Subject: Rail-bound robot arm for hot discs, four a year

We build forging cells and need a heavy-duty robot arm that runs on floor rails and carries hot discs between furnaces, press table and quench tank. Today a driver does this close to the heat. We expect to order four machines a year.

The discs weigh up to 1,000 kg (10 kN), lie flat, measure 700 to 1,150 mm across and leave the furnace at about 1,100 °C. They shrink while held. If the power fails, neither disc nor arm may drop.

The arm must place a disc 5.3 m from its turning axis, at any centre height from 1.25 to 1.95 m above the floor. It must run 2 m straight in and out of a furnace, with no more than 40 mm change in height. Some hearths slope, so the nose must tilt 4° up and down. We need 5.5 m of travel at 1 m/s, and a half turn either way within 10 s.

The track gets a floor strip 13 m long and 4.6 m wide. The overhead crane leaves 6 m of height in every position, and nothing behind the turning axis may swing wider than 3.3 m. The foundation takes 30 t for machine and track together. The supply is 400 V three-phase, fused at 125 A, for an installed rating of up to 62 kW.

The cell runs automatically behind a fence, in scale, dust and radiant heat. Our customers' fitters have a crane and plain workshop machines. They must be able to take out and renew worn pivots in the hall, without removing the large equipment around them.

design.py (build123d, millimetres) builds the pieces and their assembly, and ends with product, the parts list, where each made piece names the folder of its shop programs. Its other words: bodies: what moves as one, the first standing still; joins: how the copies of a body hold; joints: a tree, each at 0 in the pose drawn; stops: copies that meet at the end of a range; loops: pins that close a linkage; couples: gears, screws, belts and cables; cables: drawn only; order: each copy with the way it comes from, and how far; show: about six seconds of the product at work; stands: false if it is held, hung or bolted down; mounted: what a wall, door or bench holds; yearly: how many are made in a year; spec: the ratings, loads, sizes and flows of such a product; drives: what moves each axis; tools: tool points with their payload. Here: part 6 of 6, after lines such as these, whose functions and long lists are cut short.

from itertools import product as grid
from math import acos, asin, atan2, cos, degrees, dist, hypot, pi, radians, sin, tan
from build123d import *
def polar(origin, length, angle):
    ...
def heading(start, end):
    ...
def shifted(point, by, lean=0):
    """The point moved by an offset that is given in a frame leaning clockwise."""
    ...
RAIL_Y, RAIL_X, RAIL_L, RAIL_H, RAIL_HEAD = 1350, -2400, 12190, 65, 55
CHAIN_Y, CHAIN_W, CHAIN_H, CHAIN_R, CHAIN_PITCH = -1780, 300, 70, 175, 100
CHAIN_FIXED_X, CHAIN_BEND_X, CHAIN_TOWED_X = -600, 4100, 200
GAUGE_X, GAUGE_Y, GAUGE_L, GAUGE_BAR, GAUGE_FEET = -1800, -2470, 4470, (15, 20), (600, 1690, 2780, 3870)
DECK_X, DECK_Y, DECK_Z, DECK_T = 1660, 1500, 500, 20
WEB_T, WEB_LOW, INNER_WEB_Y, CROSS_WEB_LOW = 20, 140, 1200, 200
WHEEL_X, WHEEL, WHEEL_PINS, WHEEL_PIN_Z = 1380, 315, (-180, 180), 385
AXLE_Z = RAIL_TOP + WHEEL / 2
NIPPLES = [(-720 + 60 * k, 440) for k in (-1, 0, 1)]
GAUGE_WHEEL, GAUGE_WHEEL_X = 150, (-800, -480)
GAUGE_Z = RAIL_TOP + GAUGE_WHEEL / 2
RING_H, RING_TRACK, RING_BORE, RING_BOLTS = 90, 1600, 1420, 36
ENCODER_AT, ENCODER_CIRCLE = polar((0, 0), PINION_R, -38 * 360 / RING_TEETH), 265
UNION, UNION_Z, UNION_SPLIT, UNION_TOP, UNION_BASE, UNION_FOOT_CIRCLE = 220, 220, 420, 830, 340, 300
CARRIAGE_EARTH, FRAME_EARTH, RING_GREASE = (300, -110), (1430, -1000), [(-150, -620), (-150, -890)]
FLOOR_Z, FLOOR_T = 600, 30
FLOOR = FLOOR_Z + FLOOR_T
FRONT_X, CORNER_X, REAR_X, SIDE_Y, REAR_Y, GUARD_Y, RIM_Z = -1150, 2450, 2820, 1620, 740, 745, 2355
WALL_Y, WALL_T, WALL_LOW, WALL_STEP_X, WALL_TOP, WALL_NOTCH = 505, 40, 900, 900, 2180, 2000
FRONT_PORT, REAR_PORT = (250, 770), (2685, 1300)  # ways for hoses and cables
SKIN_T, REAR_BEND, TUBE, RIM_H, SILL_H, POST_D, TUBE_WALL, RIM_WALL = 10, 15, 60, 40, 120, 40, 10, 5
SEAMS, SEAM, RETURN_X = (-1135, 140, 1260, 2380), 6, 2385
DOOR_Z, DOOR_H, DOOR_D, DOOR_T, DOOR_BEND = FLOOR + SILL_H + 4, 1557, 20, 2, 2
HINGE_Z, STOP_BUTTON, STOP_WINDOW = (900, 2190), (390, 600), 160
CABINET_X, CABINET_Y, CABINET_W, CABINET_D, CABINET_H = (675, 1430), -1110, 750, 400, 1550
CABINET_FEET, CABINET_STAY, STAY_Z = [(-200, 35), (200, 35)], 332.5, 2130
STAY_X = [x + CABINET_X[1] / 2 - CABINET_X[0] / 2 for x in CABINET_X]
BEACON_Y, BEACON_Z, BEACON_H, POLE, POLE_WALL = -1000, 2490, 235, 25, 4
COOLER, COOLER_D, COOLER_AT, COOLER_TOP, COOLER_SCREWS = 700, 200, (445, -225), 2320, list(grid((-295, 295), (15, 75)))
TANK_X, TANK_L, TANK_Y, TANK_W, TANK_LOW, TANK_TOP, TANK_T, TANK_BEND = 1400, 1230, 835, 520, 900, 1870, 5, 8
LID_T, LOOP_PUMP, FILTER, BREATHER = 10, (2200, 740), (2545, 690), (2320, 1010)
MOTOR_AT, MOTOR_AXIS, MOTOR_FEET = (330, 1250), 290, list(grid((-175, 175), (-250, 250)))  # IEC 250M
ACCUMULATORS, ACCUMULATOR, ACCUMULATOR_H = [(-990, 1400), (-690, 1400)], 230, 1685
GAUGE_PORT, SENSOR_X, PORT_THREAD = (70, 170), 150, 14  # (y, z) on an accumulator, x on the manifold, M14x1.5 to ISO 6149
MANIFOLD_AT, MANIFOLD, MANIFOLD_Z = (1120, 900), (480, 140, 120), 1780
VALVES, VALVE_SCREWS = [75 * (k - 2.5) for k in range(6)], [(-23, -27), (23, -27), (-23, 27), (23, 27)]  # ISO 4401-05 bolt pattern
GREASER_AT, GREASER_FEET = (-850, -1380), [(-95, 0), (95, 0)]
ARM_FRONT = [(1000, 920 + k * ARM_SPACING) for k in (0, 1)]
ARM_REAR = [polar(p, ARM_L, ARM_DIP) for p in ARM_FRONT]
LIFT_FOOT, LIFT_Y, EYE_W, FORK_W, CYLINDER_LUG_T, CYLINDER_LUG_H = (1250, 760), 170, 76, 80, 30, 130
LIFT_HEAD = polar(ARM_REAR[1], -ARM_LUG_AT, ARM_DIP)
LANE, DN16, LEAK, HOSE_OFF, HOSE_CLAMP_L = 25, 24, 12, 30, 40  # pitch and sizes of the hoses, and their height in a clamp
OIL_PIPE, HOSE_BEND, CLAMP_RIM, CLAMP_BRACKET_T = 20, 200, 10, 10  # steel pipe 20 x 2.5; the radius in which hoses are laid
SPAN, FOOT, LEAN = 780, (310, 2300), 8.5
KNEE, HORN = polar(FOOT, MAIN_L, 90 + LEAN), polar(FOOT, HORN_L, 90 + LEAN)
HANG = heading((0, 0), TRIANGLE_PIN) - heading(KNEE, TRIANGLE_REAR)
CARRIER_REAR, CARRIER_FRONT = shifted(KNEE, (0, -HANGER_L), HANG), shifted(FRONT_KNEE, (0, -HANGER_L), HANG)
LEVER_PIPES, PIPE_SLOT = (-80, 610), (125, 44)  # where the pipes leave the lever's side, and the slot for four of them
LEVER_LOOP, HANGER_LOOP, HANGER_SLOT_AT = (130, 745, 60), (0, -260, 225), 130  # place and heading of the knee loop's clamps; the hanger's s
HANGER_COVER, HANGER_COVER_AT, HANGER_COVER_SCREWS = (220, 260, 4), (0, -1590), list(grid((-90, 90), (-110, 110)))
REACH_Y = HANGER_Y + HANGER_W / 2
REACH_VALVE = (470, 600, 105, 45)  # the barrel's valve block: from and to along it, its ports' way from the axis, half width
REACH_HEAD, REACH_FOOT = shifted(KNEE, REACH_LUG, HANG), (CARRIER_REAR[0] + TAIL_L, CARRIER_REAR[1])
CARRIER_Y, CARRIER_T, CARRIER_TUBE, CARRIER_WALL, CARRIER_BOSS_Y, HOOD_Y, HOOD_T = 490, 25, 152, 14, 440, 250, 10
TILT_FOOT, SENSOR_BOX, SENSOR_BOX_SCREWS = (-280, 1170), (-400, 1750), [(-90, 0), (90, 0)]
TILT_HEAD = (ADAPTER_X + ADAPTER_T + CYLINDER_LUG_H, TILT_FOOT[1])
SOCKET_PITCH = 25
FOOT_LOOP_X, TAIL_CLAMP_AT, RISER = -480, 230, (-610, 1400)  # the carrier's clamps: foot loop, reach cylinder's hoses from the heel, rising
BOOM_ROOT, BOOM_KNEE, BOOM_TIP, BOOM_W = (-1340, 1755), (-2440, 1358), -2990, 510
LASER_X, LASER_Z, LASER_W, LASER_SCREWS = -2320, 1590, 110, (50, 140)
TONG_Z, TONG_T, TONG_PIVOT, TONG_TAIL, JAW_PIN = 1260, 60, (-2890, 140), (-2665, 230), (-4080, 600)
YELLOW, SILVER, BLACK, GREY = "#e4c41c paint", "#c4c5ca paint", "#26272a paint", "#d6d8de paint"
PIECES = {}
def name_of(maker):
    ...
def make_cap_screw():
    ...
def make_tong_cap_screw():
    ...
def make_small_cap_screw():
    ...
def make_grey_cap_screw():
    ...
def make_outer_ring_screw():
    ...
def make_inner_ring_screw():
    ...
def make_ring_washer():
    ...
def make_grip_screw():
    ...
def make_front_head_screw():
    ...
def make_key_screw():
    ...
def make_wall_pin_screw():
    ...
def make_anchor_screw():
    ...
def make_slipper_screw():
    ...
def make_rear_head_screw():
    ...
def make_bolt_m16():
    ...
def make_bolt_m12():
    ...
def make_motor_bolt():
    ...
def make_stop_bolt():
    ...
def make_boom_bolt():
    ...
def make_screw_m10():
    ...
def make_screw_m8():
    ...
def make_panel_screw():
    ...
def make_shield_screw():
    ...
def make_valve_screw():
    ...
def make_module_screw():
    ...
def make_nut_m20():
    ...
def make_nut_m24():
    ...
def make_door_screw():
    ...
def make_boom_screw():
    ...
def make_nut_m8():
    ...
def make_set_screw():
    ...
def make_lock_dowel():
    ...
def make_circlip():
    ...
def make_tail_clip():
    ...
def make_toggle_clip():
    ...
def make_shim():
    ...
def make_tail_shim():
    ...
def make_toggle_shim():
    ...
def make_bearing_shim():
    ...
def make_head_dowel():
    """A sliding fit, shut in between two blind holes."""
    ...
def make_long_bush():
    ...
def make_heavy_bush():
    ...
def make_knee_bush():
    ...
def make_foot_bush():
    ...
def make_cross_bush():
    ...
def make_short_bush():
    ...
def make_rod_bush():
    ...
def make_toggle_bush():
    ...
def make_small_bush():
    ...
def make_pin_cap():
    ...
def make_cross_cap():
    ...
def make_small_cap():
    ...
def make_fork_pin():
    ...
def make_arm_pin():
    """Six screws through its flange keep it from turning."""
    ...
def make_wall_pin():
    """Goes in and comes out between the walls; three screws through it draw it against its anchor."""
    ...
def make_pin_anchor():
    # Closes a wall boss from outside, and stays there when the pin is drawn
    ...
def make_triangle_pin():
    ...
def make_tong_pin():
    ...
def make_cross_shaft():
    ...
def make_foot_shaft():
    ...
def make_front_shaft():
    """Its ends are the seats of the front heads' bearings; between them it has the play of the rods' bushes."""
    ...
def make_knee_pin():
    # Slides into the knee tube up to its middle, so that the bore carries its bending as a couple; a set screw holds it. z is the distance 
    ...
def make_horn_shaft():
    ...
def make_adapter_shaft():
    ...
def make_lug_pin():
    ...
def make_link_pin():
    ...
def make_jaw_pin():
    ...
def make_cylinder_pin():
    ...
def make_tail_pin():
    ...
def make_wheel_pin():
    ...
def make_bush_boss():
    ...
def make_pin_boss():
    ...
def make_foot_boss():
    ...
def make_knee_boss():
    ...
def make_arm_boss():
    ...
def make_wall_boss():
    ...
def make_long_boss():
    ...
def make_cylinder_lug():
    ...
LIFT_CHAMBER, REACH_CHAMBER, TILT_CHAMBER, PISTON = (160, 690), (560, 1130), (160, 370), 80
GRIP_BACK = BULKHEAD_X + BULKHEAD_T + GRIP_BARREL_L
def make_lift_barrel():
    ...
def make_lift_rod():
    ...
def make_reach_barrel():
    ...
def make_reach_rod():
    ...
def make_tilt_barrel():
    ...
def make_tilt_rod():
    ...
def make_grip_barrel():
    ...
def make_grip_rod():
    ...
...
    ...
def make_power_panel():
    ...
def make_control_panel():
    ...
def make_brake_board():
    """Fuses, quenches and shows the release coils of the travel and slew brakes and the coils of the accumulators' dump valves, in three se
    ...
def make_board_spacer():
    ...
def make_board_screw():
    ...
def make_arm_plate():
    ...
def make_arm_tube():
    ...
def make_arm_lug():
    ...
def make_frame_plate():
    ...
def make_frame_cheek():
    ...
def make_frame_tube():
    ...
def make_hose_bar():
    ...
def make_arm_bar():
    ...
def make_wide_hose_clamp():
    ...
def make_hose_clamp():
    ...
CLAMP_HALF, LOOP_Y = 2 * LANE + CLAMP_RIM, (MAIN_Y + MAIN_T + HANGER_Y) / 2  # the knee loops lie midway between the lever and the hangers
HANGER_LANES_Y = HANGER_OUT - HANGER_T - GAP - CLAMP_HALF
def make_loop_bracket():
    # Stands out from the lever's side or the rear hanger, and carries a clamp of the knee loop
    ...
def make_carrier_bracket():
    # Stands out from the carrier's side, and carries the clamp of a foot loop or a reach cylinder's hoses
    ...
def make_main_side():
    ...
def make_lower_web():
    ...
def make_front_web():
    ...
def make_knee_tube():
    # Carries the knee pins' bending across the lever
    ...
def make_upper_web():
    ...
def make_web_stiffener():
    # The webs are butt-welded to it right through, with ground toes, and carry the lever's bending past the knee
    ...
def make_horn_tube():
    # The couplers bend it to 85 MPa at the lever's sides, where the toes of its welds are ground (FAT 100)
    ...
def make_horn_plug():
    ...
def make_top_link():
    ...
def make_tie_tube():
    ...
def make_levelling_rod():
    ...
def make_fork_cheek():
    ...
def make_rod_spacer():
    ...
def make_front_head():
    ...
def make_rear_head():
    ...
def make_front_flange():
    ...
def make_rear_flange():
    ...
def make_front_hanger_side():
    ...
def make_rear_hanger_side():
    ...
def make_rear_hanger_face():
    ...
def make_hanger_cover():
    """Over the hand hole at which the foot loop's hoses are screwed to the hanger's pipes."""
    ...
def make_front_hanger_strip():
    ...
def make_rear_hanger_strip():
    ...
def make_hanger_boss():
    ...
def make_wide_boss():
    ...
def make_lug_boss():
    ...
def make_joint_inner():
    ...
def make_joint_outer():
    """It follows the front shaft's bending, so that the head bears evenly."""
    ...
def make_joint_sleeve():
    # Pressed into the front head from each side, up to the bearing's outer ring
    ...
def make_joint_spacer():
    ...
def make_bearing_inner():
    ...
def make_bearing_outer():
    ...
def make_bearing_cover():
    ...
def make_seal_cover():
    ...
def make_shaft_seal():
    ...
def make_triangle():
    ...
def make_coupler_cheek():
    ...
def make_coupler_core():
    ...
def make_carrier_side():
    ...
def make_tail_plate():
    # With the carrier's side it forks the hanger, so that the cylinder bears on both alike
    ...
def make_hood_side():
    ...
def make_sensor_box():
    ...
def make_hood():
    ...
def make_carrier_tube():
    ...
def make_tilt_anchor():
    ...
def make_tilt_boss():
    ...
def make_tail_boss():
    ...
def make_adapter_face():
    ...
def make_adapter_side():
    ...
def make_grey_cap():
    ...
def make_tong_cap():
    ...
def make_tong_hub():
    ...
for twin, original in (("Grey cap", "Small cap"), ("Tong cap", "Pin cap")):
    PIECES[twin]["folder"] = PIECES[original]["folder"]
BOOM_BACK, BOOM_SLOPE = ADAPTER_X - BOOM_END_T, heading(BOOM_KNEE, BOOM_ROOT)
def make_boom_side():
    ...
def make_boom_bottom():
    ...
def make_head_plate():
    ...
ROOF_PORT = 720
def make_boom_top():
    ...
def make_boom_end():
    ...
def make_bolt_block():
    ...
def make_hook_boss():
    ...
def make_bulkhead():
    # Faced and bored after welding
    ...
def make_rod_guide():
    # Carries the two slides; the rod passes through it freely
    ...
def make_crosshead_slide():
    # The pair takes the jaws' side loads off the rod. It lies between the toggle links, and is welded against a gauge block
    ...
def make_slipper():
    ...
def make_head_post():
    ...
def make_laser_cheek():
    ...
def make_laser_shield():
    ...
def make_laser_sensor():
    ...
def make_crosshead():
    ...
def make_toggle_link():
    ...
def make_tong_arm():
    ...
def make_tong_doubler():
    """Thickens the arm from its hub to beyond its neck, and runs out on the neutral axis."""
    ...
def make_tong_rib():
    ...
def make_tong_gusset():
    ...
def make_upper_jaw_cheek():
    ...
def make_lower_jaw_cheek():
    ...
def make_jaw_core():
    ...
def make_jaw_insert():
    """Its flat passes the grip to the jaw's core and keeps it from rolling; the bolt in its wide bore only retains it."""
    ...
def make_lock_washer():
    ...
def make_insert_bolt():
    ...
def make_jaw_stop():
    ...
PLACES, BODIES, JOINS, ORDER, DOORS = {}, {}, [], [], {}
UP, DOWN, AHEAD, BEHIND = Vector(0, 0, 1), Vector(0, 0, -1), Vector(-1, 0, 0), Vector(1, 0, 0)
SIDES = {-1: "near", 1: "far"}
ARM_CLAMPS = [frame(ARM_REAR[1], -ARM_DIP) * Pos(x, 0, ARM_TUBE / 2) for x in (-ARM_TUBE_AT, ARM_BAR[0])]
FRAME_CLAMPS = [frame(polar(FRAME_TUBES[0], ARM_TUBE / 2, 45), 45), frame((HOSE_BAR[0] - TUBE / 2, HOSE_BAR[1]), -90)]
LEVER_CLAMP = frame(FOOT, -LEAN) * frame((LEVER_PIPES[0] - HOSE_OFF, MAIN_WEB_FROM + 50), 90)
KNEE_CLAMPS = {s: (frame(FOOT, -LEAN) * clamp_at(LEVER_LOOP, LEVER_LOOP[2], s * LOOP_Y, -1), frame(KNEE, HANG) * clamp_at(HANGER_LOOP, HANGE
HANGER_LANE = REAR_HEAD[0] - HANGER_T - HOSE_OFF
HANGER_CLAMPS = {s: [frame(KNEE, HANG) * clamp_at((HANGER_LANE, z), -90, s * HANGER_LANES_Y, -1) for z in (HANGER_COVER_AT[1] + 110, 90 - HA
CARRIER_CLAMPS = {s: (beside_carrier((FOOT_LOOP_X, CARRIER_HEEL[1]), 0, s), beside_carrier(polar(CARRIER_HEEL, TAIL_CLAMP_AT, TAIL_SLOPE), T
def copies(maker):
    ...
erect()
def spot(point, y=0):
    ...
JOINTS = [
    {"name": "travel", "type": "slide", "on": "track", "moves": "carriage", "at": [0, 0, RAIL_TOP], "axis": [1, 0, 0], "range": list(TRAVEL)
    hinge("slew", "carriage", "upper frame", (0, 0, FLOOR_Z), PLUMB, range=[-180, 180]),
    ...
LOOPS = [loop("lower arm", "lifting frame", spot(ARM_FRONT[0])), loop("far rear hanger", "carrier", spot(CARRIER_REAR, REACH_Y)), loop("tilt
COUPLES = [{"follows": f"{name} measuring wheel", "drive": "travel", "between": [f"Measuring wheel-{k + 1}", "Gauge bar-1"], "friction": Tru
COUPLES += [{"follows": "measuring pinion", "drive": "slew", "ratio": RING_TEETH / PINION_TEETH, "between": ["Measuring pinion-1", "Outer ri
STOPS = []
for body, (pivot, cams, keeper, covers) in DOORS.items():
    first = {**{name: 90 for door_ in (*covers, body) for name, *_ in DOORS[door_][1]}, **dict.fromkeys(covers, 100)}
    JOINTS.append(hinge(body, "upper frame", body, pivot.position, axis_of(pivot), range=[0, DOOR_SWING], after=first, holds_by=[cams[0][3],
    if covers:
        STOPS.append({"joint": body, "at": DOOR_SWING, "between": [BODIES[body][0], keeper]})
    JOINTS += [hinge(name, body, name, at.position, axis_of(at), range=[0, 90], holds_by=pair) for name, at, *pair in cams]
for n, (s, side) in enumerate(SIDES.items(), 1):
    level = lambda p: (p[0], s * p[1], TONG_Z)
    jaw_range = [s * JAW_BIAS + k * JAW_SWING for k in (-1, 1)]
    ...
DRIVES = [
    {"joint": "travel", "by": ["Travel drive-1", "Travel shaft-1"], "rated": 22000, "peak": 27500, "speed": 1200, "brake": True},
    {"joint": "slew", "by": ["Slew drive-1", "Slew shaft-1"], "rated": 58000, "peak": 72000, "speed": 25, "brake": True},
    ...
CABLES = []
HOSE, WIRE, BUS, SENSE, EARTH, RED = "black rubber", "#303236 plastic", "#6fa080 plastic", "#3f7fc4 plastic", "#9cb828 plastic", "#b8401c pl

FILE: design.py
UNION_AT = 1450  # the height at which the pipes behind the tank end in hoses
# The middle of each free loop from its joint's pin, and its heading there
ARM_LOOP, FRAME_LOOP, PIVOT_LOOP = (-50, 137, 173), (-40, 5, 168), (-160, 60, 108)
KNEE_LOOP, FOOT_LOOP, TAIL_LOOP = (300, -208, 142), (28, -152, -140), (120, -8, 58)
BARREL_HOSE = [(REACH_VALVE[2], REACH_VALVE[1]), (REACH_VALVE[2], 700), (80, 850), (90, 980), (90, REACH_CHAMBER[1] - 44)]
ROW_Z = {HOSE: FRONT_PORT[1] - 30, WIRE: FRONT_PORT[1] + 30}


def rounded_off(d, *way):
    """The stations (body, place, direction) of straight runs through corners (x, y, z, and a radius if it is a wide one). A body's name stands before its corners."""
    corners, body = [], "upper frame"
    for entry in way:
        if isinstance(entry, str):
            body = entry
        else:
            corners.append((body, Vector(entry[:3]), (*entry, 3.3 * d)[3]))
    runs = [(b[1] - a[1]).normalized() for a, b in zip(corners, corners[1:])]
    through = [(*corners[0][:2], runs[0])]
    for (body, at, radius), before, after in zip(corners[1:], runs, runs[1:]):
        back = radius * tan(radians(before.get_angle(after)) / 2)
        through += [(body, at - before * back, before), (body, at + after * back, after)]
    return [*through, (*corners[-1][:2], runs[-1])]


def cable(d, finish, stations):
    CABLES.append({"d": d, "finish": finish, "through": [[body, [round(c, 1) for c in at], [round(c, 3) for c in way]] for body, at, way in stations]})


def line(d, finish, *way):
    cable(d, finish, rounded_off(d, *way))


def station(body, pin, loop_, y):
    """A station of a free loop that lies in the plane of the linkage."""
    return body, Vector(spot(shifted(pin, loop_[:2]), y)), Vector(spot(polar((0, 0), 1, loop_[2])))


def terminal(k, n, row, pole, out=300):
    """From a pole in the upper (1) or lower (-1) row of unit n in cabinet k, out to the wiring space before it."""
    maker, x, z = (CONTROL_LAYOUT, POWER_LAYOUT)[k][n]
    _, height, depth = MODULES[name_of(maker)]
    x, z = CABINET_X[k] + x + 18 * pole, FLOOR + z + row * (height / 2 - POLE_IN)
    return [(x, CABINET_Y - PANEL_OFF - PANEL_T - d, z) for d in (0.6 * depth - 8, out)]


def from_cabinet(k, slot, aisle):
    """From the terminal strip through the nearer cable entry into the aisle behind the cabinets."""
    start = terminal(k, -1, -1, slot - 5.5, 200)
    entry = CABINET_PORTS[slot > 5]
    x, z = polar((CABINET_X[k] + entry[0], FLOOR + entry[1]), 42, 60 * slot)
    return [*start, (x, start[1][1], z), (x, aisle, z)]


def through_wall(k, slot, lane, y):
    """From a cabinet through the near wall, and on to y."""
    aisle, x = -700 - LANE * lane, FRONT_PORT[0] - 150 + LANE * lane
    return [*from_cabinet(k, slot, aisle), (x, aisle, ROW_Z[WIRE]), (x, y, ROW_Z[WIRE])]


def into_union(way):
    """On from the last corner, straight into the union's housing."""
    x, y, z = way[-1]
    return [*way, (*polar((0, 0), UNION / 2, heading((0, 0), (x, y))), z)]


def on_stem(offset):
    """How far from the slew axis a line at this offset leaves the union's stem."""
    return ((UNION / 2) ** 2 - offset ** 2) ** 0.5


def work_port(valve, k):
    """Out of the fitting to the corner where the hose turns down."""
    return [(MANIFOLD_AT[0] + VALVES[valve] + WORK_X, MANIFOLD_AT[1] + MANIFOLD[1] / 2 + STUD_H + out, MANIFOLD_Z + WORK_Z[k]) for out in (0, 104 - DN16 * k)]


def from_valve(valve, k):
    """Down from the manifold, inward and forward to its lane in the far wall's front port."""
    start, z, y = work_port(valve, k), ROW_Z[HOSE], 690 - LANE * k
    return [*start, (*start[1][:2], z), (start[1][0], y, z), (FRONT_PORT[0] + 25 + LANE * (2 * valve + k), y, z)]


def from_valve_up(valve, k, lane):
    """Down from the manifold, to the height at which its lane runs behind the tank."""
    start = work_port(valve, k)
    return [*start, (*start[1][:2], REAR_PORT[1] + LANE * lane)]


def in_clamp(place, along, aside, *radius):
    """A corner on the line of a hose through a clamp."""
    return *(place * Pos(along, aside, HOSE_OFF)).position, *radius


def in_lane(place, along, y):
    """The same for a clamp whose lanes lie side by side across the robot."""
    x, _, z = in_clamp(place, along, 0)
    return x, y, z


def through_clamp(body, place, y, way=1):
    """The stations at a clamp's two ends."""
    return [(body, Vector(in_lane(place, way * along, y)), Plane(place).x_dir * way) for along in (-HOSE_CLAMP_L / 2, HOSE_CLAMP_L / 2)]


def lane_side(lane):
    return -1 if lane < 0 else 1


def off_foot_loop(lane):
    """Where a lane turns inward ahead of the foot loop's clamp, to pass under the carrier's side."""
    return RISER[0] + LANE * (abs(lane) - 1.5), in_clamp(CARRIER_CLAMPS[1][0], 0, 0)[2]


def along_linkage(lane, start, end, d=OIL_PIPE):
    """Fixed and flexing stretches in turn: behind the tank; over the upper arm and the lifting frame; inside the main lever and out through its side;
    the knee loop; down inside a rear hanger; the foot loop; and under the carrier's side to the corners of end."""
    y, z, beside, s, n = LANE * lane, REAR_PORT[1] + LANE * lane, WALL_Y + WALL_T + 15, lane_side(lane), abs(lane)
    stack, rear, hanger_body, half = LANE * (n - 1.5), REAR_PORT[0] - 20, f"{SIDES[s]} rear hanger", HOSE_CLAMP_L / 2
    loop_y, inside_y, (lever_clamp, hanger_clamp), foot_clamp = s * (LOOP_Y - stack), s * (HANGER_LANES_Y - stack), KNEE_CLAMPS[s], CARRIER_CLAMPS[s][0]
    lever = lambda u, v, out: tuple(spot(shifted(FOOT, (u, v), -LEAN), out))
    hanger_ = lambda u, v: tuple(spot(shifted(KNEE, (u, v), HANG), inside_y))
    level, front_lane, (turn_x, turn_z) = LEVER_PIPES[1] - stack, -HANGER_LANE - 2, off_foot_loop(lane)
    behind_tank = rounded_off(d, *start, (start[-1][0], beside, z), (rear, beside, z), (rear, y, z), (rear, y, UNION_AT))
    over_frame = rounded_off(DN16, "lifting frame", *[in_clamp(FRAME_CLAMPS[k], along, y, HOSE_BEND) for k, along in ((0, half), (0, -100), (1, -190), (1, half))])
    over_arm = [behind_tank[-1], station("upper arm", ARM_REAR[1], ARM_LOOP, y), *[at for clamp in ARM_CLAMPS for at in through_clamp("upper arm", clamp, y, -1)],
                station("lifting frame", ARM_FRONT[1], FRAME_LOOP, y), *over_frame, station("main lever", FOOT, PIVOT_LOOP, y), *through_clamp("main lever", LEVER_CLAMP, y, -1)]
    in_lever = rounded_off(d, "main lever", in_lane(LEVER_CLAMP, -half, y), lever(LEVER_PIPES[0], level, y), lever(LEVER_PIPES[0], level, loop_y),
                           in_lane(lever_clamp, (level - LEVER_LOOP[1]) / sin(radians(LEVER_LOOP[2])), loop_y), in_lane(lever_clamp, half, loop_y))
    in_hanger = rounded_off(d, hanger_body, in_lane(hanger_clamp, -half, loop_y), *[in_lane(hanger_clamp, HANGER_SLOT_AT + stack, out) for out in (loop_y, inside_y)],
                            hanger_(front_lane, -480), hanger_(front_lane, -750), hanger_(HANGER_LANE, -1300), hanger_(HANGER_LANE, HANGER_COVER_AT[1]))
    on_carrier = rounded_off(d, "carrier", in_lane(foot_clamp, -half, inside_y), (turn_x, inside_y, turn_z), *end)
    knee_loop = [in_lever[-1], station("top link", KNEE, KNEE_LOOP, loop_y), in_hanger[0]]
    foot_loop = [in_hanger[-1], *through_clamp(hanger_body, HANGER_CLAMPS[s][1], inside_y), station("carrier", CARRIER_REAR, FOOT_LOOP, inside_y), on_carrier[0]]
    return behind_tank, over_arm, in_lever, knee_loop, in_hanger, foot_loop, on_carrier


def oil_to_carrier(valve, k, lane, *end):
    for n, stretch in enumerate(along_linkage(lane, from_valve_up(valve, k, lane), end)):
        cable(*((DN16, HOSE) if n % 2 else (OIL_PIPE, YELLOW)), stretch)


def up_riser(lane, top):
    """From under the carrier's side up through the clamp on the hood's side."""
    x, z = off_foot_loop(lane)
    return [(x, lane_side(lane) * (HOOD_Y - HOSE_OFF), level) for level in (z, top)]


def round_tail(s, lane):
    """From the clamp at the carrier's tail, round the reach cylinder's eye and close along its stem to its valve block; and the corner ahead of the clamp."""
    clamp, y, up = CARRIER_CLAMPS[s][1], s * (HANGER_LANES_Y + LANE * (lane - 0.5)), heading(REACH_FOOT, REACH_HEAD)
    port = (*shifted((0, 0), (REACH_VALVE[2], REACH_VALVE[0]), 90 - up), up)
    loop_ = [through_clamp("carrier", clamp, y, -1)[1], station("carrier", REACH_FOOT, TAIL_LOOP, y), station(f"{SIDES[s]} reach barrel", REACH_FOOT, port, s * (REACH_Y + LANE * lane))]
    return loop_, [in_lane(clamp, along, y) for along in (115 + LANE * lane, -HOSE_CLAMP_L / 2)]


def into_port(name, foot, head, y, along, out):
    """The last two corners before a cylinder's port."""
    return [f"{name} barrel", *[tuple(spot(shifted(foot, (d, along), 90 - heading(foot, head)), y)) for d in (out + 90, out)]]

def lay_cables():
    low, motor_end = CABLE_PORT[1], INNER_WEB_Y - 420
    line(35, WIRE, *into_union(through_wall(1, 0, 12, -150)))
    for lane, (d, finish) in enumerate(((12, BUS), (12, BUS), (8, SENSE), (8, SENSE), (12, WIRE))):
        line(d, finish, *into_union(through_wall(0, lane, lane, 25 * lane - 330)))
    for d, finish, x, y in (*[(17, WIRE, 80 - 20 * n, -75 + 18 * n) for n in range(4)], (12, BUS, -20, 45), (12, BUS, -40, 70)):
        y += CHAIN_Y - 18 * (d > 12)
        line(d, finish, "carriage", (x, -on_stem(x), low), (x, -DECK_Y - 60, low), (x, y, CHAIN_HIGH),
             *[(*spot(polar((CHAIN_BEND_X, CHAIN_LOW + CHAIN_R), CHAIN_R / cos(pi / 8), 67.5 - 45 * n), y), CHAIN_R - 1) for n in range(4)], "track", (CHAIN_FIXED_X - 200, y, CHAIN_LOW), (-1500, y - 60, d / 2))
    for n, x in enumerate(GAUGE_WHEEL_X):
        lane = -70 - 20 * n
        line(8, SENSE, "carriage", (lane, -on_stem(lane), low), (lane, -1650, low), (-100, -1950 + 80 * n, 520), (-330, -2020 + 80 * n, 520), (x, -2050 + 60 * n, GAUGE_Z), (x, GAUGE_Y + 300, GAUGE_Z))
    for n, (x, y) in enumerate(SWITCHES):
        line(6, SENSE, "carriage", (x, y, SWITCH_TIP + SWITCH_L), (x, y, low - 20 * n), (x + 200, -300, low - 20 * n), (*polar((0, 0), UNION / 2, 225), low - 20 * n))
    line(10, EARTH, "carriage", (on_stem(-80), -80, low - 20), (180, CARRIAGE_EARTH[1], UNION_Z + 6.5), (CARRIAGE_EARTH[0] - 42, CARRIAGE_EARTH[1], UNION_Z + 6.5))
    line(10, EARTH, *from_cabinet(1, 1, FRAME_EARTH[1]), (1280, FRAME_EARTH[1], FLOOR + 6.5), (FRAME_EARTH[0] - 42, FRAME_EARTH[1], FLOOR + 6.5))
    for k in (0, 1):
        line(OIL_PIPE, YELLOW, *into_union([*from_valve(0, k), (FRONT_PORT[0] + 25 + LANE * k, 200 - 80 * k, ROW_Z[HOSE])]))
    for (n, (d, finish, y)), k in grid(enumerate(((OIL_PIPE, YELLOW, 70), (OIL_PIPE, YELLOW, 35), (LEAK, HOSE, 0), (10, WIRE, -30))), SIDES):
        x = k * (WHEEL_X - 40 + 27 * n)
        line(d, finish, "carriage", (k * on_stem(y), y, low), (x, y, low), (x, 150 - motor_end, AXLE_Z), (x, -motor_end, AXLE_Z))
        line(d, finish, "carriage", (x - k * 150, y, low), (x, y + 100, low), (x, motor_end - 150, AXLE_Z), (x, motor_end, AXLE_Z))
    for (y, z), s in zip(NIPPLES, (-1, 0, 1)):
        end = [(GREASE_PORT[0], s * 1000, GREASE_PORT[1]), (GREASE_PORT[0], s * RAIL_Y, GREASE_PORT[1]), (-WHEEL_X - 235, s * RAIL_Y, GREASE_PORT[1])] if s else [(-1500, -70, low), (-on_stem(-70), -70, low)]
        line(6, "steel", "carriage", (-DECK_X - 10, y, z), (-DECK_X + 70, y, z), *end)
    for n, (x, y) in enumerate(RING_GREASE):
        end = [(x, y, FLOOR_Z)] if n else [(x, y, FLOOR_Z - 50), (*polar((0, 0), RING_BORE / 2, heading((0, 0), (x, y))), FLOOR_Z - 50)]
        line(8, HOSE, (GREASER_AT[0] + 72, GREASER_AT[1] + 30, 745 - 20 * n), (x, GREASER_AT[1] + 30, 745 - 20 * n), (x, y, 745 - 20 * n), *end)
    leak_z, leak_x, (near, far) = ROW_Z[HOSE] - 10, FRONT_PORT[0] - 100, SLEW_DRIVES
    line(LEAK, HOSE, (near[0] + 70, near[1], FLOOR + 420), (-160, near[1], FLOOR + 420), (-90, near[1], leak_z), (leak_x, -700, leak_z), (leak_x, 790, leak_z), (560, 790, leak_z),
         (560, LEAK_PORT[1], 2130), (*LEAK_PORT, 2130), (*LEAK_PORT, TANK_TOP + LID_T + STUD_H))
    line(LEAK, HOSE, (far[0] + 70, far[1], FLOOR + 420), (-160, far[1], FLOOR + 420), (-150, 790, leak_z), (leak_x + 60, 790, leak_z))
    line(LEAK, HOSE, (leak_x, 0, leak_z), (UNION / 2, 0, leak_z))
    line(LEAK, HOSE, (MOTOR_AT[0] + 760, MOTOR_AT[1], FLOOR + MOTOR_AXIS + 160), (MOTOR_AT[0] + 760, MOTOR_AT[1], 2130), (1250, LEAK_PORT[1], 2130))
    for x, y in ACCUMULATORS:
        line(7, WIRE, *through_wall(0, 4, 6, 860), (-150, 860, ROW_Z[WIRE]), (-190, 1180, ROW_Z[WIRE]), (x, 1220, ROW_Z[WIRE]), (x, y - 30, ROW_Z[WIRE]))
    for k, x in enumerate(CABINET_X):
        door_y, leaf = CABINET_Y - CABINET_D + DOOR_T, f"{('control', 'power')[k]} cabinet door"
        for d, finish, pole, z, end in ((8, WIRE, 4.5, FLOOR + 440, 100), (6, EARTH, 3.5, FLOOR + 500, 200)):
            line(d, finish, *terminal(k, -1, -1, pole, 250), (x + 300, door_y + 130, z - 90), (x + 310, door_y + 60, z), leaf, (x + end, door_y + 40, z), (x + end, door_y, z))
    for k, (s, side) in grid((0, 1), SIDES.items()):
        (x, y), start, z = SLEW_DRIVES[s > 0], from_valve(1, k), FLOOR + 450 + 50 * k
        lane = start[-1][0]
        way = [*start, (lane, -800, ROW_Z[HOSE])] if s < 0 else [(lane + 100, *start[-1][1:]), (lane - 100, 800, ROW_Z[HOSE])]
        line(OIL_PIPE, YELLOW, *way, (-130, y, ROW_Z[HOSE] + 30 * k), (-200, y, z), (x + 70, y, z))
        start, y = from_valve(2, k), -45 + 90 * k
        way = [*start, (start[-1][0], y, ROW_Z[HOSE]), (860, y, ROW_Z[HOSE]), (1000, y, FLOOR + 25)] if s < 0 else [(1100, y, FLOOR + 25)]
        line(DN16, HOSE, *way, (LIFT_FOOT[0] + 170 + 400 * k, y, FLOOR + 25), *into_port(f"{side} lift", LIFT_FOOT, LIFT_HEAD, s * LIFT_Y, LIFT_CHAMBER[k] + 12 - 24 * k, 103))
        barrel, lean = f"{side} reach barrel", 90 - heading(REACH_FOOT, REACH_HEAD)
        cable(DN16, HOSE, round_tail(s, 2 * k - 1)[0])
        if k:  # from the valve block to the rod's end of the barrel
            line(DN16, HOSE, barrel, *[(*spot(shifted(REACH_FOOT, p, lean), s * REACH_Y), HOSE_BEND) for p in BARREL_HOSE])
    for k in (0, 1):
        tails = [round_tail(s, 2 * k - 1)[1] for s in SIDES]
        line(OIL_PIPE, YELLOW, "carrier", *tails[0][::-1], *tails[1])
        (x, z), y, (tee_x, _, tee_z) = off_foot_loop(k - 3), LANE * k - 425, tails[0][0]
        oil_to_carrier(3, k, k - 3, (x, y, z), (tee_x, y, tee_z + 80), (tee_x, y, tee_z))
        s, port = 2 * k - 1, into_port("tilt", TILT_FOOT, TILT_HEAD, 0, TILT_CHAMBER[k] + 12 - 24 * k, 88)[-1]
        oil_to_carrier(4, k, s, *up_riser(s, 1600), (port[0], s * LANE, 1600), union := (port[0], s * LANE, 1530))
        cable(DN16, HOSE, [("carrier", Vector(union), DOWN), ("tilt barrel", Vector(port), DOWN)])
        y = LANE * (3 - k)
        oil_to_carrier(5, k, 2 + k, *up_riser(2 + k, 1540), (off_foot_loop(2 + k)[0], y, 1540), union := (-700, y, 1540))
        line(DN16, HOSE, "carrier", union, (-850, y, 1540, HOSE_BEND), "adapter", (-1130, y, 1430, HOSE_BEND), (-1400, 45 - 90 * k, 1470, HOSE_BEND),
             (-1750, 45 - 90 * k, TONG_Z, HOSE_BEND), (GRIP_BACK, 45 - 90 * k, TONG_Z))
    roof_port = polar(BOOM_KNEE, ROOF_PORT, BOOM_SLOPE)
    socket = lambda n, y: ["carrier", *[(SENSOR_BOX[0] + SOCKET_PITCH * (2.5 - n), at, SENSOR_BOX[1]) for at in (HOOD_Y - 40, y)]]
    plug = socket(0, 100)[:0:-1]
    first, *stretches = along_linkage(0, [*through_wall(0, 6, 6, 660), (1335, 660, ROW_Z[WIRE]), (1335, 660, REAR_PORT[1])], [*up_riser(0, 1640), (*plug[0][:2], 1640), *plug], 14)
    cable(14, BUS, first + [at for stretch in stretches for at in stretch[1:]])
    for n, s in enumerate(SIDES, 1):
        start, (loop_, (turn, clamp)) = socket(n, 150), round_tail(s, 0)
        way = [*[(start[1][0], s * 150, z) for z in (1600, 1280)], (turn[0], s * 150, 1280), (turn[0], s * 250, turn[2]), turn, clamp]
        cable(8, RED, rounded_off(8, *start, *way) + loop_[1:])
    line(8, BUS, *socket(3, 0), (-545, 0, 1600), "tilt barrel", (-545, 0, TILT_FOOT[1] + 60))
    line(8, BUS, *socket(4, 0), (-850, 0, 1540), "adapter", (-1130, 0, 1430), (-1400, 0, 1500), (-1750, 0, TONG_Z), (GRIP_BACK, 0, TONG_Z))
    line(10, "#9a9ca0 plastic", *socket(5, -50), (-850, -50, 1540), "adapter", (-1130, -50, 1430), *[tuple(spot(polar(roof_port, d, BOOM_SLOPE + 90))) for d in (-120, 90)],
         (LASER_X + 400, 0, LASER_Z + 20), (LASER_X + 305, 0, LASER_Z + 20))
    for s, side in SIDES.items():
        line(8, BUS, *through_wall(0, 7, 7, 8 * s), (860, 8 * s, ROW_Z[HOSE]), (1000, 8 * s, FLOOR + 25), (LIFT_FOOT[0] + 350, 8 * s, FLOOR + 25), *into_port(f"{side} lift", LIFT_FOOT, LIFT_HEAD, s * LIFT_Y, 400, 75))
    line(10, WIRE, *from_cabinet(0, 5, -1040), (-100, -1040, 800), (-200, near[1], FLOOR + 600), (near[0] + 30, near[1], FLOOR + 600))
    line(10, WIRE, *through_wall(0, 8, 5, 850), (-100, far[1], 800), (-200, far[1], FLOOR + 600), (far[0] + 30, far[1], FLOOR + 600))
    line(8, SENSE, *from_cabinet(0, 4, -1065), (200, -1065, FLOOR + 90), (120, ENCODER_AT[1], FLOOR + 90), (ENCODER_AT[0] + 35, ENCODER_AT[1], FLOOR + 90))
    plugs = [(MANIFOLD_AT[0] + x, MANIFOLD_AT[1] + 110, MANIFOLD_Z + MANIFOLD[2] + 185) for x in VALVES]
    line(16, WIRE, *through_wall(0, 9, 8, 900), (620, 900, ROW_Z[WIRE]), (620, plugs[0][1], 2170), (*plugs[-1][:2], 2170), plugs[-1])
    for x, y, z in plugs[:-1]:
        line(8, WIRE, (x - 50, y, 2170), (x, y, 2170), (x, y, z))
    line(32, WIRE, *through_wall(1, 11, 11, 820), (375, 820, FLOOR + MOTOR_AXIS + 260), (375, MOTOR_AT[1] - 88, FLOOR + MOTOR_AXIS + 260))
    for d, k, slot, lane, end in ((14, 1, 9, 10, (LOOP_PUMP[0], LOOP_PUMP[1] + 50, 2200)), (8, 0, 10, 9, (BREATHER[0], BREATHER[1] + 20, 2100))):
        y = 1130 + 2 * d
        line(d, WIRE, *through_wall(k, slot, lane, 780), (650, 780, ROW_Z[WIRE] + d), (650, 800, 1350 + 2 * d), (1300, y, 1350 + 2 * d), (end[0], y, 1350 + 2 * d), (end[0], y, end[2]), end)
    line(8, WIRE, (BREATHER[0], 1146, 1950), (2480, 1146, 2000), (FILTER[0], 900, 2210), (FILTER[0], FILTER[1] + 58, 2210))
    fan = [tuple((SLANT * Pos(COOLER_AT[0], COOLER_AT[1] - COOLER_D / 2 - d, COOLER_TOP - COOLER / 2)).position) for d in (200, 130)]
    line(10, WIRE, *from_cabinet(1, 7, -1050), (1840, -1050, 820), (1840, -1050, 1500), *fan)
    button = (SEAMS[3] - SEAM / 2 - STOP_BUTTON[0], RECESS_D + 47 - SIDE_Y, DOOR_Z + STOP_BUTTON[1])
    line(7, WIRE, *from_cabinet(0, 11, -1000), (1845, -1000, 820), (1845, -1000, button[2]), (2250, -1300, button[2]), (2290, -1520, button[2] - 100),
         "near rear door", (2150, -1560, button[2] - 100), (button[0], -1440, button[2]), button)
    x, wall_y, under_stay = STAY_X[0] - 45, -WALL_Y - WALL_T - 5, STAY_Z - TUBE / 2 - 6
    line(7, WIRE, *from_cabinet(0, 11, -940), (x, -940, 900), (x - 70, wall_y, 900), (x - 70, wall_y, 1750), (x, wall_y, 1850), (x, wall_y, under_stay), (STAY_X[0] + 38, wall_y - 30, under_stay),
         (STAY_X[0] + 38, BEACON_Y + 20, under_stay), (STAY_X[0] + 38, BEACON_Y + 20, BEACON_Z - 60), (STAY_X[0] + 20, BEACON_Y + 20, BEACON_Z + 12))
    sensor = (MANIFOLD_AT[0] + SENSOR_X, MANIFOLD_AT[1] - MANIFOLD[1] / 2 - SENSOR_L, MANIFOLD_Z + P_GALLERY[1])
    line(6, SENSE, *through_wall(0, 10, 13, 620), (1360, 620, ROW_Z[WIRE]), (1335, 700, 1000), (1335, 700, sensor[2]), (sensor[0], 700, sensor[2]), sensor)
    line(7, WIRE, *from_cabinet(0, 5, -1075), (200, -1075, 700), (-500, GREASER_AT[1], 720), (GREASER_AT[0] + 72, GREASER_AT[1], 720))
    line(14, WIRE, *from_cabinet(1, 3, -1020), *from_cabinet(0, 8, -1020)[::-1])
    line(14, BUS, *from_cabinet(1, 2, -985), *from_cabinet(0, 9, -985)[::-1])
    for k, a, b in ((1, (1, -1, 2.5), (-1, 1, -0.5)), (1, (2, -1, -2.5), (-1, 1, 2.5)), (1, (3, -1, 4.5), (-1, 1, 4.5)), (1, (4, -1, -1), (-1, 1, -4.5)), (1, (5, -1, 1), (-1, 1, -3.5)),
                    (0, (1, -1, 3), (-1, -1, 3.5)), (0, (0, -1, -2.5), (-1, -1, 2.5)), (0, (6, -1, -1.5), (2, 1, -5.5)), (0, (6, 1, 1.5), (1, -1, -3))):
        line(7, BUS, *terminal(k, *a, 250), *terminal(k, *b, 250)[::-1])
    for d, k, a, b in ((24, 1, (-1, 1, -5.5), (0, -1, 0)), (24, 1, (0, 1, 0), (1, 1, 0.5)), (24, 1, (1, -1, -1.5), (2, -1, 1.5)), (24, 1, (2, 1, 0.5), (3, -1, 0.5)), (24, 1, (3, 1, 0.5), (-1, 1, 5.5)),
                       (10, 1, (2, 1, -1.5), (4, 1, 0)), (10, 1, (4, 1, 1), (5, 1, 1)), (10, 1, (4, -1, 0), (-1, 1, 3.5)), (10, 1, (5, -1, 0), (-1, 1, 1.5)), (10, 1, (0, 1, 2), (7, 1, 0)),
                       (10, 1, (7, -1, 0), (6, 1, 0.5)), *[(7, 0, (1, -1, n - 2), (3 + n, 1, 1)) for n in range(3)],
                       (12, 1, (6, -1, 0.5), (-1, 1, -2.5)), (12, 0, (0, -1, -4.5), (-1, 1, -5.5)), (10, 0, (1, -1, 2), (-1, 1, 5.5)), (12, 0, (2, -1, 0.5), (-1, 1, -3.5)), (7, 0, (0, -1, 4.5), (2, 1, 4.5))):
        line(d, WIRE, *terminal(k, *a), *terminal(k, *b)[::-1])
    board = lambda x, z, out: (CABINET_X[0] + BOARD_AT[0] + x, CABINET_Y - PANEL_OFF - PANEL_T - BOARD_OFF - BOARD_T - out, FLOOR + BOARD_AT[1] + z)
    feeds = [(terminal(0, 3 + n, -1, 0, 200 + 10 * n), channel_x(sum(group) / 2)) for n, group in enumerate(BRAKE_GROUPS.values())]
    for start, x in (*feeds, (terminal(0, -1, 1, -4.5, 230), channel_x(1))):
        line(8, WIRE, *start, board(x, 130, 170), board(x, 130, 5), board(x, BOARD_ROW + 3, 5))
    for n in range(CHANNELS):
        x = channel_x(n + 1)
        line(5, WIRE, board(x, -BOARD_ROW - 3, 5), board(x, -150, 5), *terminal(0, -1, 1, n - 2.5, 110)[::-1])
    pump_x, pump_y, pump_z = MOTOR_AT[0] + 870, MOTOR_AT[1], FLOOR + MOTOR_AXIS
    (p_y, p_z), (t_y, t_z) = ((MANIFOLD_AT[1] + y, MANIFOLD_Z + z) for y, z in (P_GALLERY, T_GALLERY))
    inlet = MANIFOLD_AT[0] - MANIFOLD[0] / 2 - STUD_H
    fitted, welded = TANK_TOP + LID_T + STUD_H, TANK_TOP + LID_T + WIDE_PIPE_H
    line(56, HOSE, (pump_x, SUCTION[0] + 80, SUCTION[1]), (pump_x, pump_y - 95, SUCTION[1]))
    line(36, HOSE, (pump_x, pump_y + 95, pump_z), (pump_x, 1470, pump_z), (pump_x, 1470, 1500), (inlet - 160, 1200, p_z), (inlet - 160, p_y, p_z), (inlet, p_y, p_z))
    line(36, HOSE, (inlet, t_y, t_z), (inlet - 130, t_y, t_z), (inlet - 130, 930, 2240), (*RETURN_PORT, 2240), (*RETURN_PORT, welded))
    line(30, YELLOW, (pump_x, 1470, 1300), (-450, 1470, 1300), (-450, ACCUMULATORS[1][1], 750), (ACCUMULATORS[1][0] + 60, ACCUMULATORS[1][1], 750))
    for z in (750, 690):
        line(30, YELLOW, *[(x + k * 60, y, z) for (x, y), k in zip(ACCUMULATORS, (1, -1))])
    line(30, HOSE, (ACCUMULATORS[1][0] + 60, ACCUMULATORS[1][1], 690), (-370, ACCUMULATORS[1][1], 690), (-370, 1520, 1400), (DUMP_PORT[0], 1520, 1400), (DUMP_PORT[0], 1300, 2100),
         (*DUMP_PORT, 2100), (*DUMP_PORT, fitted))
    line(30, HOSE, (pump_x + 50, pump_y, pump_z), (pump_x + 250, pump_y, pump_z), (pump_x + 250, 1520, 1250), (pump_x + 350, 1520, 1400))
    line(WIDE_PIPE, YELLOW, (*LOOP_PORT, welded), (*LOOP_PORT, 2050), (LOOP_PUMP[0] - 430, LOOP_PUMP[1], 2050))
    cooler = lambda z: [tuple((SLANT * Pos(COOLER_AT[0] - COOLER / 2 - d, COOLER_AT[1] + 60, z)).position) for d in (110, 0)]
    line(28, HOSE, (LOOP_PUMP[0] - 360, LOOP_PUMP[1], 2200), (LOOP_PUMP[0] - 360, LOOP_PUMP[1], 2310), (2700, 800, 2310), (2720, 760, 1360), (2720, -650, 1360), *cooler(1890))
    line(28, HOSE, (FILTER[0] + 65, FILTER[1], 2210), (2750, FILTER[1], 2210), (2730, FILTER[1], 1260), (2730, -700, 1260), *cooler(1770))


lay_cables()

if __name__ == "__main__":
    assembly = Compound(children=[
        *copies(make_cap_screw),  # Cap screw
        *copies(make_tong_cap_screw),  # Tong cap screw
        *copies(make_small_cap_screw),  # Small cap screw
        *copies(make_grey_cap_screw),  # Grey cap screw
        *copies(make_outer_ring_screw),  # Outer ring screw
        *copies(make_inner_ring_screw),  # Inner ring screw
        *copies(make_ring_washer),  # Ring washer
        *copies(make_grip_screw),  # Grip screw
        *copies(make_front_head_screw),  # Front head screw
        *copies(make_key_screw),  # Key screw
        *copies(make_wall_pin_screw),  # Wall pin screw
        *copies(make_anchor_screw),  # Anchor screw
        *copies(make_slipper_screw),  # Slipper screw
        *copies(make_rear_head_screw),  # Rear head screw
        *copies(make_bolt_m16),  # Bolt m16
        *copies(make_bolt_m12),  # Bolt m12
        *copies(make_motor_bolt),  # Motor bolt
        *copies(make_stop_bolt),  # Stop bolt
        *copies(make_boom_bolt),  # Boom bolt
        *copies(make_screw_m10),  # Screw m10
        *copies(make_screw_m8),  # Screw m8
        *copies(make_panel_screw),  # Panel screw
        *copies(make_shield_screw),  # Shield screw
        *copies(make_valve_screw),  # Valve screw
        *copies(make_module_screw),  # Module screw
        *copies(make_nut_m20),  # Nut m20
        *copies(make_nut_m24),  # Nut m24
        *copies(make_door_screw),  # Door screw
        *copies(make_boom_screw),  # Boom screw
        *copies(make_nut_m8),  # Nut m8
        *copies(make_set_screw),  # Set screw
        *copies(make_lock_dowel),  # Lock dowel
        *copies(make_circlip),  # Circlip
        *copies(make_tail_clip),  # Tail clip
        *copies(make_toggle_clip),  # Toggle clip
        *copies(make_shim),  # Shim
        *copies(make_tail_shim),  # Tail shim
        *copies(make_toggle_shim),  # Toggle shim
        *copies(make_bearing_shim),  # Bearing shim
        *copies(make_head_dowel),  # Head dowel
        *copies(make_long_bush),  # Long bush
        *copies(make_heavy_bush),  # Heavy bush
        *copies(make_knee_bush),  # Knee bush
        *copies(make_foot_bush),  # Foot bush
        *copies(make_cross_bush),  # Cross bush
        *copies(make_short_bush),  # Short bush
        *copies(make_rod_bush),  # Rod bush
        *copies(make_toggle_bush),  # Toggle bush
        *copies(make_small_bush),  # Small bush
        *copies(make_pin_cap),  # Pin cap
        *copies(make_cross_cap),  # Cross cap
        *copies(make_small_cap),  # Small cap
        *copies(make_fork_pin),  # Fork pin
        *copies(make_arm_pin),  # Arm pin
        *copies(make_wall_pin),  # Wall pin
        *copies(make_pin_anchor),  # Pin anchor
        *copies(make_triangle_pin),  # Triangle pin
        *copies(make_tong_pin),  # Tong pin
        *copies(make_cross_shaft),  # Cross shaft
        *copies(make_foot_shaft),  # Foot shaft
        *copies(make_front_shaft),  # Front shaft
        *copies(make_knee_pin),  # Knee pin
        *copies(make_horn_shaft),  # Horn shaft
        *copies(make_adapter_shaft),  # Adapter shaft
        *copies(make_lug_pin),  # Lug pin
        *copies(make_link_pin),  # Link pin
        *copies(make_jaw_pin),  # Jaw pin
        *copies(make_cylinder_pin),  # Cylinder pin
        *copies(make_tail_pin),  # Tail pin
        *copies(make_wheel_pin),  # Wheel pin
        *copies(make_bush_boss),  # Bush boss
        *copies(make_pin_boss),  # Pin boss
        *copies(make_foot_boss),  # Foot boss
        *copies(make_knee_boss),  # Knee boss
        *copies(make_arm_boss),  # Arm boss
        *copies(make_wall_boss),  # Wall boss
        *copies(make_long_boss),  # Long boss
        *copies(make_cylinder_lug),  # Cylinder lug
        *copies(make_lift_barrel),  # Lift barrel
        *copies(make_lift_rod),  # Lift rod
        *copies(make_reach_barrel),  # Reach barrel
        *copies(make_reach_rod),  # Reach rod
        *copies(make_tilt_barrel),  # Tilt barrel
        *copies(make_tilt_rod),  # Tilt rod
        *copies(make_grip_barrel),  # Grip barrel
        *copies(make_grip_rod),  # Grip rod
        *copies(make_grip_accumulator),  # Grip accumulator
        *copies(make_rod_nut),  # Rod nut
        *copies(make_sole_plate),  # Sole plate
        *copies(make_rail),  # Rail
        *copies(make_stop_cheek),  # Stop cheek
        *copies(make_stop_block),  # Stop block
        *copies(make_stop_nose),  # Stop nose
        *copies(make_slow_cam),  # Slow cam
        *copies(make_end_cam),  # End cam
        *copies(make_chain_trough),  # Chain trough
        *copies(make_lying_chain),  # Lying chain
        *copies(make_towed_chain),  # Towed chain
        *copies(make_gauge_bar),  # Gauge bar
        *copies(make_gauge_foot),  # Gauge foot
        *copies(make_deck),  # Deck
        *copies(make_deck_hatch),  # Deck hatch
        *copies(make_ring_seat),  # Ring seat
        *copies(make_outer_web),  # Outer web
        *copies(make_inner_web),  # Inner web
        *copies(make_beam_flange),  # Beam flange
        *copies(make_cross_web),  # Cross web
        *copies(make_ring_web),  # Ring web
        *copies(make_union_bridge),  # Union bridge
        *copies(make_end_plate),  # End plate
        *copies(make_lifting_lug),  # Lifting lug
        *copies(make_roller_bracket),  # Roller bracket
        *copies(make_far_bracket),  # Far bracket
        *copies(make_guide_roller),  # Guide roller
        *copies(make_rail_hook),  # Rail hook
        *copies(make_buffer),  # Buffer
        *copies(make_buffer_base),  # Buffer base
        *copies(make_switch_bracket),  # Switch bracket
        *copies(make_limit_switch),  # Limit switch
        *copies(make_grease_nipple),  # Grease nipple
        *copies(make_wheel_housing),  # Wheel housing
        *copies(make_wheel),  # Wheel
        *copies(make_travel_drive),  # Travel drive
        *copies(make_travel_shaft),  # Travel shaft
        *copies(make_tow_side),  # Tow side
        *copies(make_tow_chain_side),  # Tow chain side
        *copies(make_tow_floor),  # Tow floor
        *copies(make_tow_bar),  # Tow bar
        *copies(make_chain_seat),  # Chain seat
        *copies(make_gauge_shelf),  # Gauge shelf
        *copies(make_travel_encoder),  # Travel encoder
        *copies(make_measuring_wheel),  # Measuring wheel
        *copies(make_outer_ring),  # Outer ring
        *copies(make_inner_ring),  # Inner ring
        *copies(make_slew_drive),  # Slew drive
        *copies(make_slew_shaft),  # Slew shaft
        *copies(make_slew_encoder),  # Slew encoder
        *copies(make_measuring_pinion),  # Measuring pinion
        *copies(make_union_stem),  # Union stem
        *copies(make_union_housing),  # Union housing
        *copies(make_torque_bush),  # Torque bush
        *copies(make_earth_lug),  # Earth lug
        *copies(make_floor_plate),  # Floor plate
        *copies(make_ring_flange),  # Ring flange
        *copies(make_centre_plate),  # Centre plate
        *copies(make_lift_beam),  # Lift beam
        *copies(make_pivot_pad),  # Pivot pad
        *copies(make_near_wall),  # Near wall
        *copies(make_far_wall),  # Far wall
        *copies(make_rear_wall),  # Rear wall
        *copies(make_rear_gate),  # Rear gate
        *copies(make_front_wall),  # Front wall
        *copies(make_near_shield),  # Near shield
        *copies(make_far_shield),  # Far shield
        *copies(make_sight_cover),  # Sight cover
        *copies(make_shield_spacer),  # Shield spacer
        *copies(make_guard),  # Guard
        *copies(make_sill),  # Sill
        *copies(make_side_rim),  # Side rim
        *copies(make_front_rim),  # Front rim
        *copies(make_post),  # Post
        *copies(make_door_stop),  # Door stop
        *copies(make_sill_cap),  # Sill cap
        *copies(make_corner_block),  # Corner block
        *copies(make_rim_cap),  # Rim cap
        *copies(make_rim_eye),  # Rim eye
        *copies(make_near_front_door),  # Near front door
        *copies(make_far_front_door),  # Far front door
        *copies(make_side_door),  # Side door
        *copies(make_far_middle_door),  # Far middle door
        *copies(make_button_door),  # Button door
        *copies(make_button_recess),  # Button recess
        *copies(make_stop_button),  # Stop button
        *copies(make_button_nut),  # Button nut
        *copies(make_door_latch),  # Door latch
        *copies(make_latch_cam),  # Latch cam
        *copies(make_latch_keeper),  # Latch keeper
        *copies(make_hinge_pin),  # Hinge pin
        *copies(make_hinge_eye),  # Hinge eye
        *copies(make_stay),  # Stay
        *copies(make_stay_plate),  # Stay plate
        *copies(make_beacon_pole),  # Beacon pole
        *copies(make_beacon_foot),  # Beacon foot
        *copies(make_beacon_lens),  # Beacon lens
        *copies(make_cooler_hood),  # Cooler hood
        *copies(make_hood_gusset),  # Hood gusset
        *copies(make_cooler),  # Cooler
        *copies(make_cooler_fan),  # Cooler fan
        *copies(make_ballast_slab),  # Ballast slab
        *copies(make_tie_rod),  # Tie rod
        *copies(make_tank_shell),  # Tank shell
        *copies(make_tank_front),  # Tank front
        *copies(make_tank_back),  # Tank back
        *copies(make_tank_baffle),  # Tank baffle
        *copies(make_cleaning_cover),  # Cleaning cover
        *copies(make_suction_valve),  # Suction valve
        *copies(make_dip_pipe),  # Dip pipe
        *copies(make_wide_dip_pipe),  # Wide dip pipe
        *copies(make_gallery_fitting),  # Gallery fitting
        *copies(make_work_fitting),  # Work fitting
        *copies(make_screw_plug),  # Screw plug
        *copies(make_tank_foot),  # Tank foot
        *copies(make_tank_lid),  # Tank lid
        *copies(make_valve_shelf),  # Valve shelf
        *copies(make_manifold),  # Manifold
        *copies(make_pressure_sensor),  # Pressure sensor
        *copies(make_pressure_gauge),  # Pressure gauge
        *copies(make_gallery_plug),  # Gallery plug
        *copies(make_valve),  # Valve
        *copies(make_motor_rotor),  # Motor rotor
        *copies(make_pump_rotor),  # Pump rotor
        *copies(make_pump_motor),  # Pump motor
        *copies(make_main_pump),  # Main pump

        *copies(make_loop_pump),  # Loop pump
        *copies(make_oil_filter),  # Oil filter
        *copies(make_breather),  # Breather
        *copies(make_accumulator),  # Accumulator
        *copies(make_bottle_rack),  # Bottle rack
        *copies(make_bottle_clamp),  # Bottle clamp
        *copies(make_grease_pump),  # Grease pump
        *copies(make_cabinet),  # Cabinet
        *copies(make_cabinet_door),  # Cabinet door
        *copies(make_switch_door),  # Switch door
        *copies(make_switch_handle),  # Switch handle
        *copies(make_main_switch),  # Main switch
        *copies(make_contactor),  # Contactor
        *copies(make_soft_starter),  # Soft starter
        *copies(make_motor_starter),  # Motor starter
        *copies(make_power_supply),  # Power supply
        *copies(make_supply_breaker),  # Supply breaker
        *copies(make_brake_contactor),  # Brake contactor
        *copies(make_terminal_strip),  # Terminal strip
        *copies(make_controller),  # Controller
        *copies(make_safety_controller),  # Safety controller
        *copies(make_speed_monitor),  # Speed monitor
        *copies(make_axis_controller),  # Axis controller
        *copies(make_power_panel),  # Power panel
        *copies(make_control_panel),  # Control panel
        *copies(make_brake_board),  # Brake board
        *copies(make_board_spacer),  # Board spacer
        *copies(make_board_screw),  # Board screw
        *copies(make_arm_plate),  # Arm plate
        *copies(make_arm_tube),  # Arm tube
        *copies(make_arm_lug),  # Arm lug
        *copies(make_frame_plate),  # Frame plate
        *copies(make_frame_cheek),  # Frame cheek
        *copies(make_frame_tube),  # Frame tube
        *copies(make_hose_bar),  # Hose bar
        *copies(make_arm_bar),  # Arm bar
        *copies(make_wide_hose_clamp),  # Wide hose clamp
        *copies(make_hose_clamp),  # Hose clamp
        *copies(make_loop_bracket),  # Loop bracket
        *copies(make_carrier_bracket),  # Carrier bracket
        *copies(make_main_side),  # Main side
        *copies(make_lower_web),  # Lower web
        *copies(make_front_web),  # Front web
        *copies(make_knee_tube),  # Knee tube
        *copies(make_upper_web),  # Upper web
        *copies(make_web_stiffener),  # Web stiffener
        *copies(make_horn_tube),  # Horn tube
        *copies(make_horn_plug),  # Horn plug
        *copies(make_top_link),  # Top link
        *copies(make_tie_tube),  # Tie tube
        *copies(make_levelling_rod),  # Levelling rod
        *copies(make_fork_cheek),  # Fork cheek
        *copies(make_rod_spacer),  # Rod spacer
        *copies(make_front_head),  # Front head
        *copies(make_rear_head),  # Rear head
        *copies(make_front_flange),  # Front flange
        *copies(make_rear_flange),  # Rear flange
        *copies(make_front_hanger_side),  # Front hanger side
        *copies(make_rear_hanger_side),  # Rear hanger side
        *copies(make_rear_hanger_face),  # Rear hanger face
        *copies(make_hanger_cover),  # Hanger cover
        *copies(make_front_hanger_strip),  # Front hanger strip
        *copies(make_rear_hanger_strip),  # Rear hanger strip
        *copies(make_hanger_boss),  # Hanger boss
        *copies(make_wide_boss),  # Wide boss
        *copies(make_lug_boss),  # Lug boss
        *copies(make_joint_inner),  # Joint inner
        *copies(make_joint_outer),  # Joint outer
        *copies(make_joint_sleeve),  # Joint sleeve
        *copies(make_joint_spacer),  # Joint spacer
        *copies(make_bearing_inner),  # Bearing inner
        *copies(make_bearing_outer),  # Bearing outer
        *copies(make_bearing_cover),  # Bearing cover
        *copies(make_seal_cover),  # Seal cover
        *copies(make_shaft_seal),  # Shaft seal
        *copies(make_triangle),  # Triangle
        *copies(make_coupler_cheek),  # Coupler cheek
        *copies(make_coupler_core),  # Coupler core
        *copies(make_carrier_side),  # Carrier side
        *copies(make_tail_plate),  # Tail plate
        *copies(make_hood_side),  # Hood side
        *copies(make_sensor_box),  # Sensor box
        *copies(make_hood),  # Hood
        *copies(make_carrier_tube),  # Carrier tube
        *copies(make_tilt_anchor),  # Tilt anchor
        *copies(make_tilt_boss),  # Tilt boss
        *copies(make_tail_boss),  # Tail boss
        *copies(make_adapter_face),  # Adapter face
        *copies(make_adapter_side),  # Adapter side
        *copies(make_grey_cap),  # Grey cap
        *copies(make_tong_cap),  # Tong cap
        *copies(make_tong_hub),  # Tong hub
        *copies(make_boom_side),  # Boom side
        *copies(make_boom_bottom),  # Boom bottom
        *copies(make_head_plate),  # Head plate
        *copies(make_boom_top),  # Boom top
        *copies(make_boom_end),  # Boom end
        *copies(make_bolt_block),  # Bolt block
        *copies(make_hook_boss),  # Hook boss
        *copies(make_bulkhead),  # Bulkhead
        *copies(make_rod_guide),  # Rod guide
        *copies(make_crosshead_slide),  # Crosshead slide
        *copies(make_slipper),  # Slipper
        *copies(make_head_post),  # Head post
        *copies(make_laser_cheek),  # Laser cheek
        *copies(make_laser_shield),  # Laser shield
        *copies(make_laser_sensor),  # Laser sensor
        *copies(make_crosshead),  # Crosshead
        *copies(make_toggle_link),  # Toggle link
        *copies(make_tong_arm),  # Tong arm
        *copies(make_tong_doubler),  # Tong doubler
        *copies(make_tong_rib),  # Tong rib
        *copies(make_tong_gusset),  # Tong gusset
        *copies(make_upper_jaw_cheek),  # Upper jaw cheek
        *copies(make_lower_jaw_cheek),  # Lower jaw cheek
        *copies(make_jaw_core),  # Jaw core
        *copies(make_jaw_insert),  # Jaw insert
        *copies(make_lock_washer),  # Lock washer
        *copies(make_insert_bolt),  # Insert bolt
        *copies(make_jaw_stop),  # Jaw stop
    ])

product = {
    "name": "Rail-bound heavy-load forging robot, 10 kN",
    "yearly": 4,
    "pieces": PIECES,
    "bodies": BODIES,
    "joins": JOINS,
    "joints": JOINTS,
    "loops": LOOPS,
    "couples": COUPLES,
    "stops": STOPS,
    "drives": DRIVES,
    "tools": [{"on": "Head plate-1", "at": [JAW_PIN[0], 0, TONG_Z], "payload_kg": 1000}],
    "cables": CABLES,
    "order": ORDER,
    "show": [
        {"move": {"grip": -45, "reach": 30, "lift": 0, "tilt": 0}, "seconds": 1.2},
        {"move": {"grip": 0}, "seconds": 0.5},
        {"move": {"lift": 28, "tilt": 3}, "seconds": 1},
        {"move": {"reach": 0}, "seconds": 1},
        {"move": {"travel": 3600, "slew": 90}, "seconds": 2},
        {"move": {"reach": 25, "tilt": 0}, "seconds": 1},
        {"move": {"lift": 0}, "seconds": 0.8},
        {"move": {"grip": -45}, "seconds": 0.5},
    ],
    "stands": False,
    "mounted": [f"{name}-{k + 1}" for name in ("Sole plate", "Chain trough", "Lying chain", "Gauge foot") for k in range(len(PLACES[name]))],
    "spec": {
        "grams": 25_300_000,
        "volts": 400,
        "watts": 62000,
        "flows": [{"of": "oil", "bar": 200, "bore": 10, "in": [MANIFOLD_AT[0] - MANIFOLD[0] / 2 + 5, MANIFOLD_AT[1] + y, MANIFOLD_Z + z],
                   "out": [MANIFOLD_AT[0] + VALVES[-1] + dx, MANIFOLD_AT[1] + dy, MANIFOLD_Z + MANIFOLD[2] - 5]}
                  for (y, z), (dx, dy) in ((P_GALLERY, P_PORT), (T_GALLERY, T_PORT))],
        "loads": [{"in": "Manifold-1", "bar": 200}],
    },
}
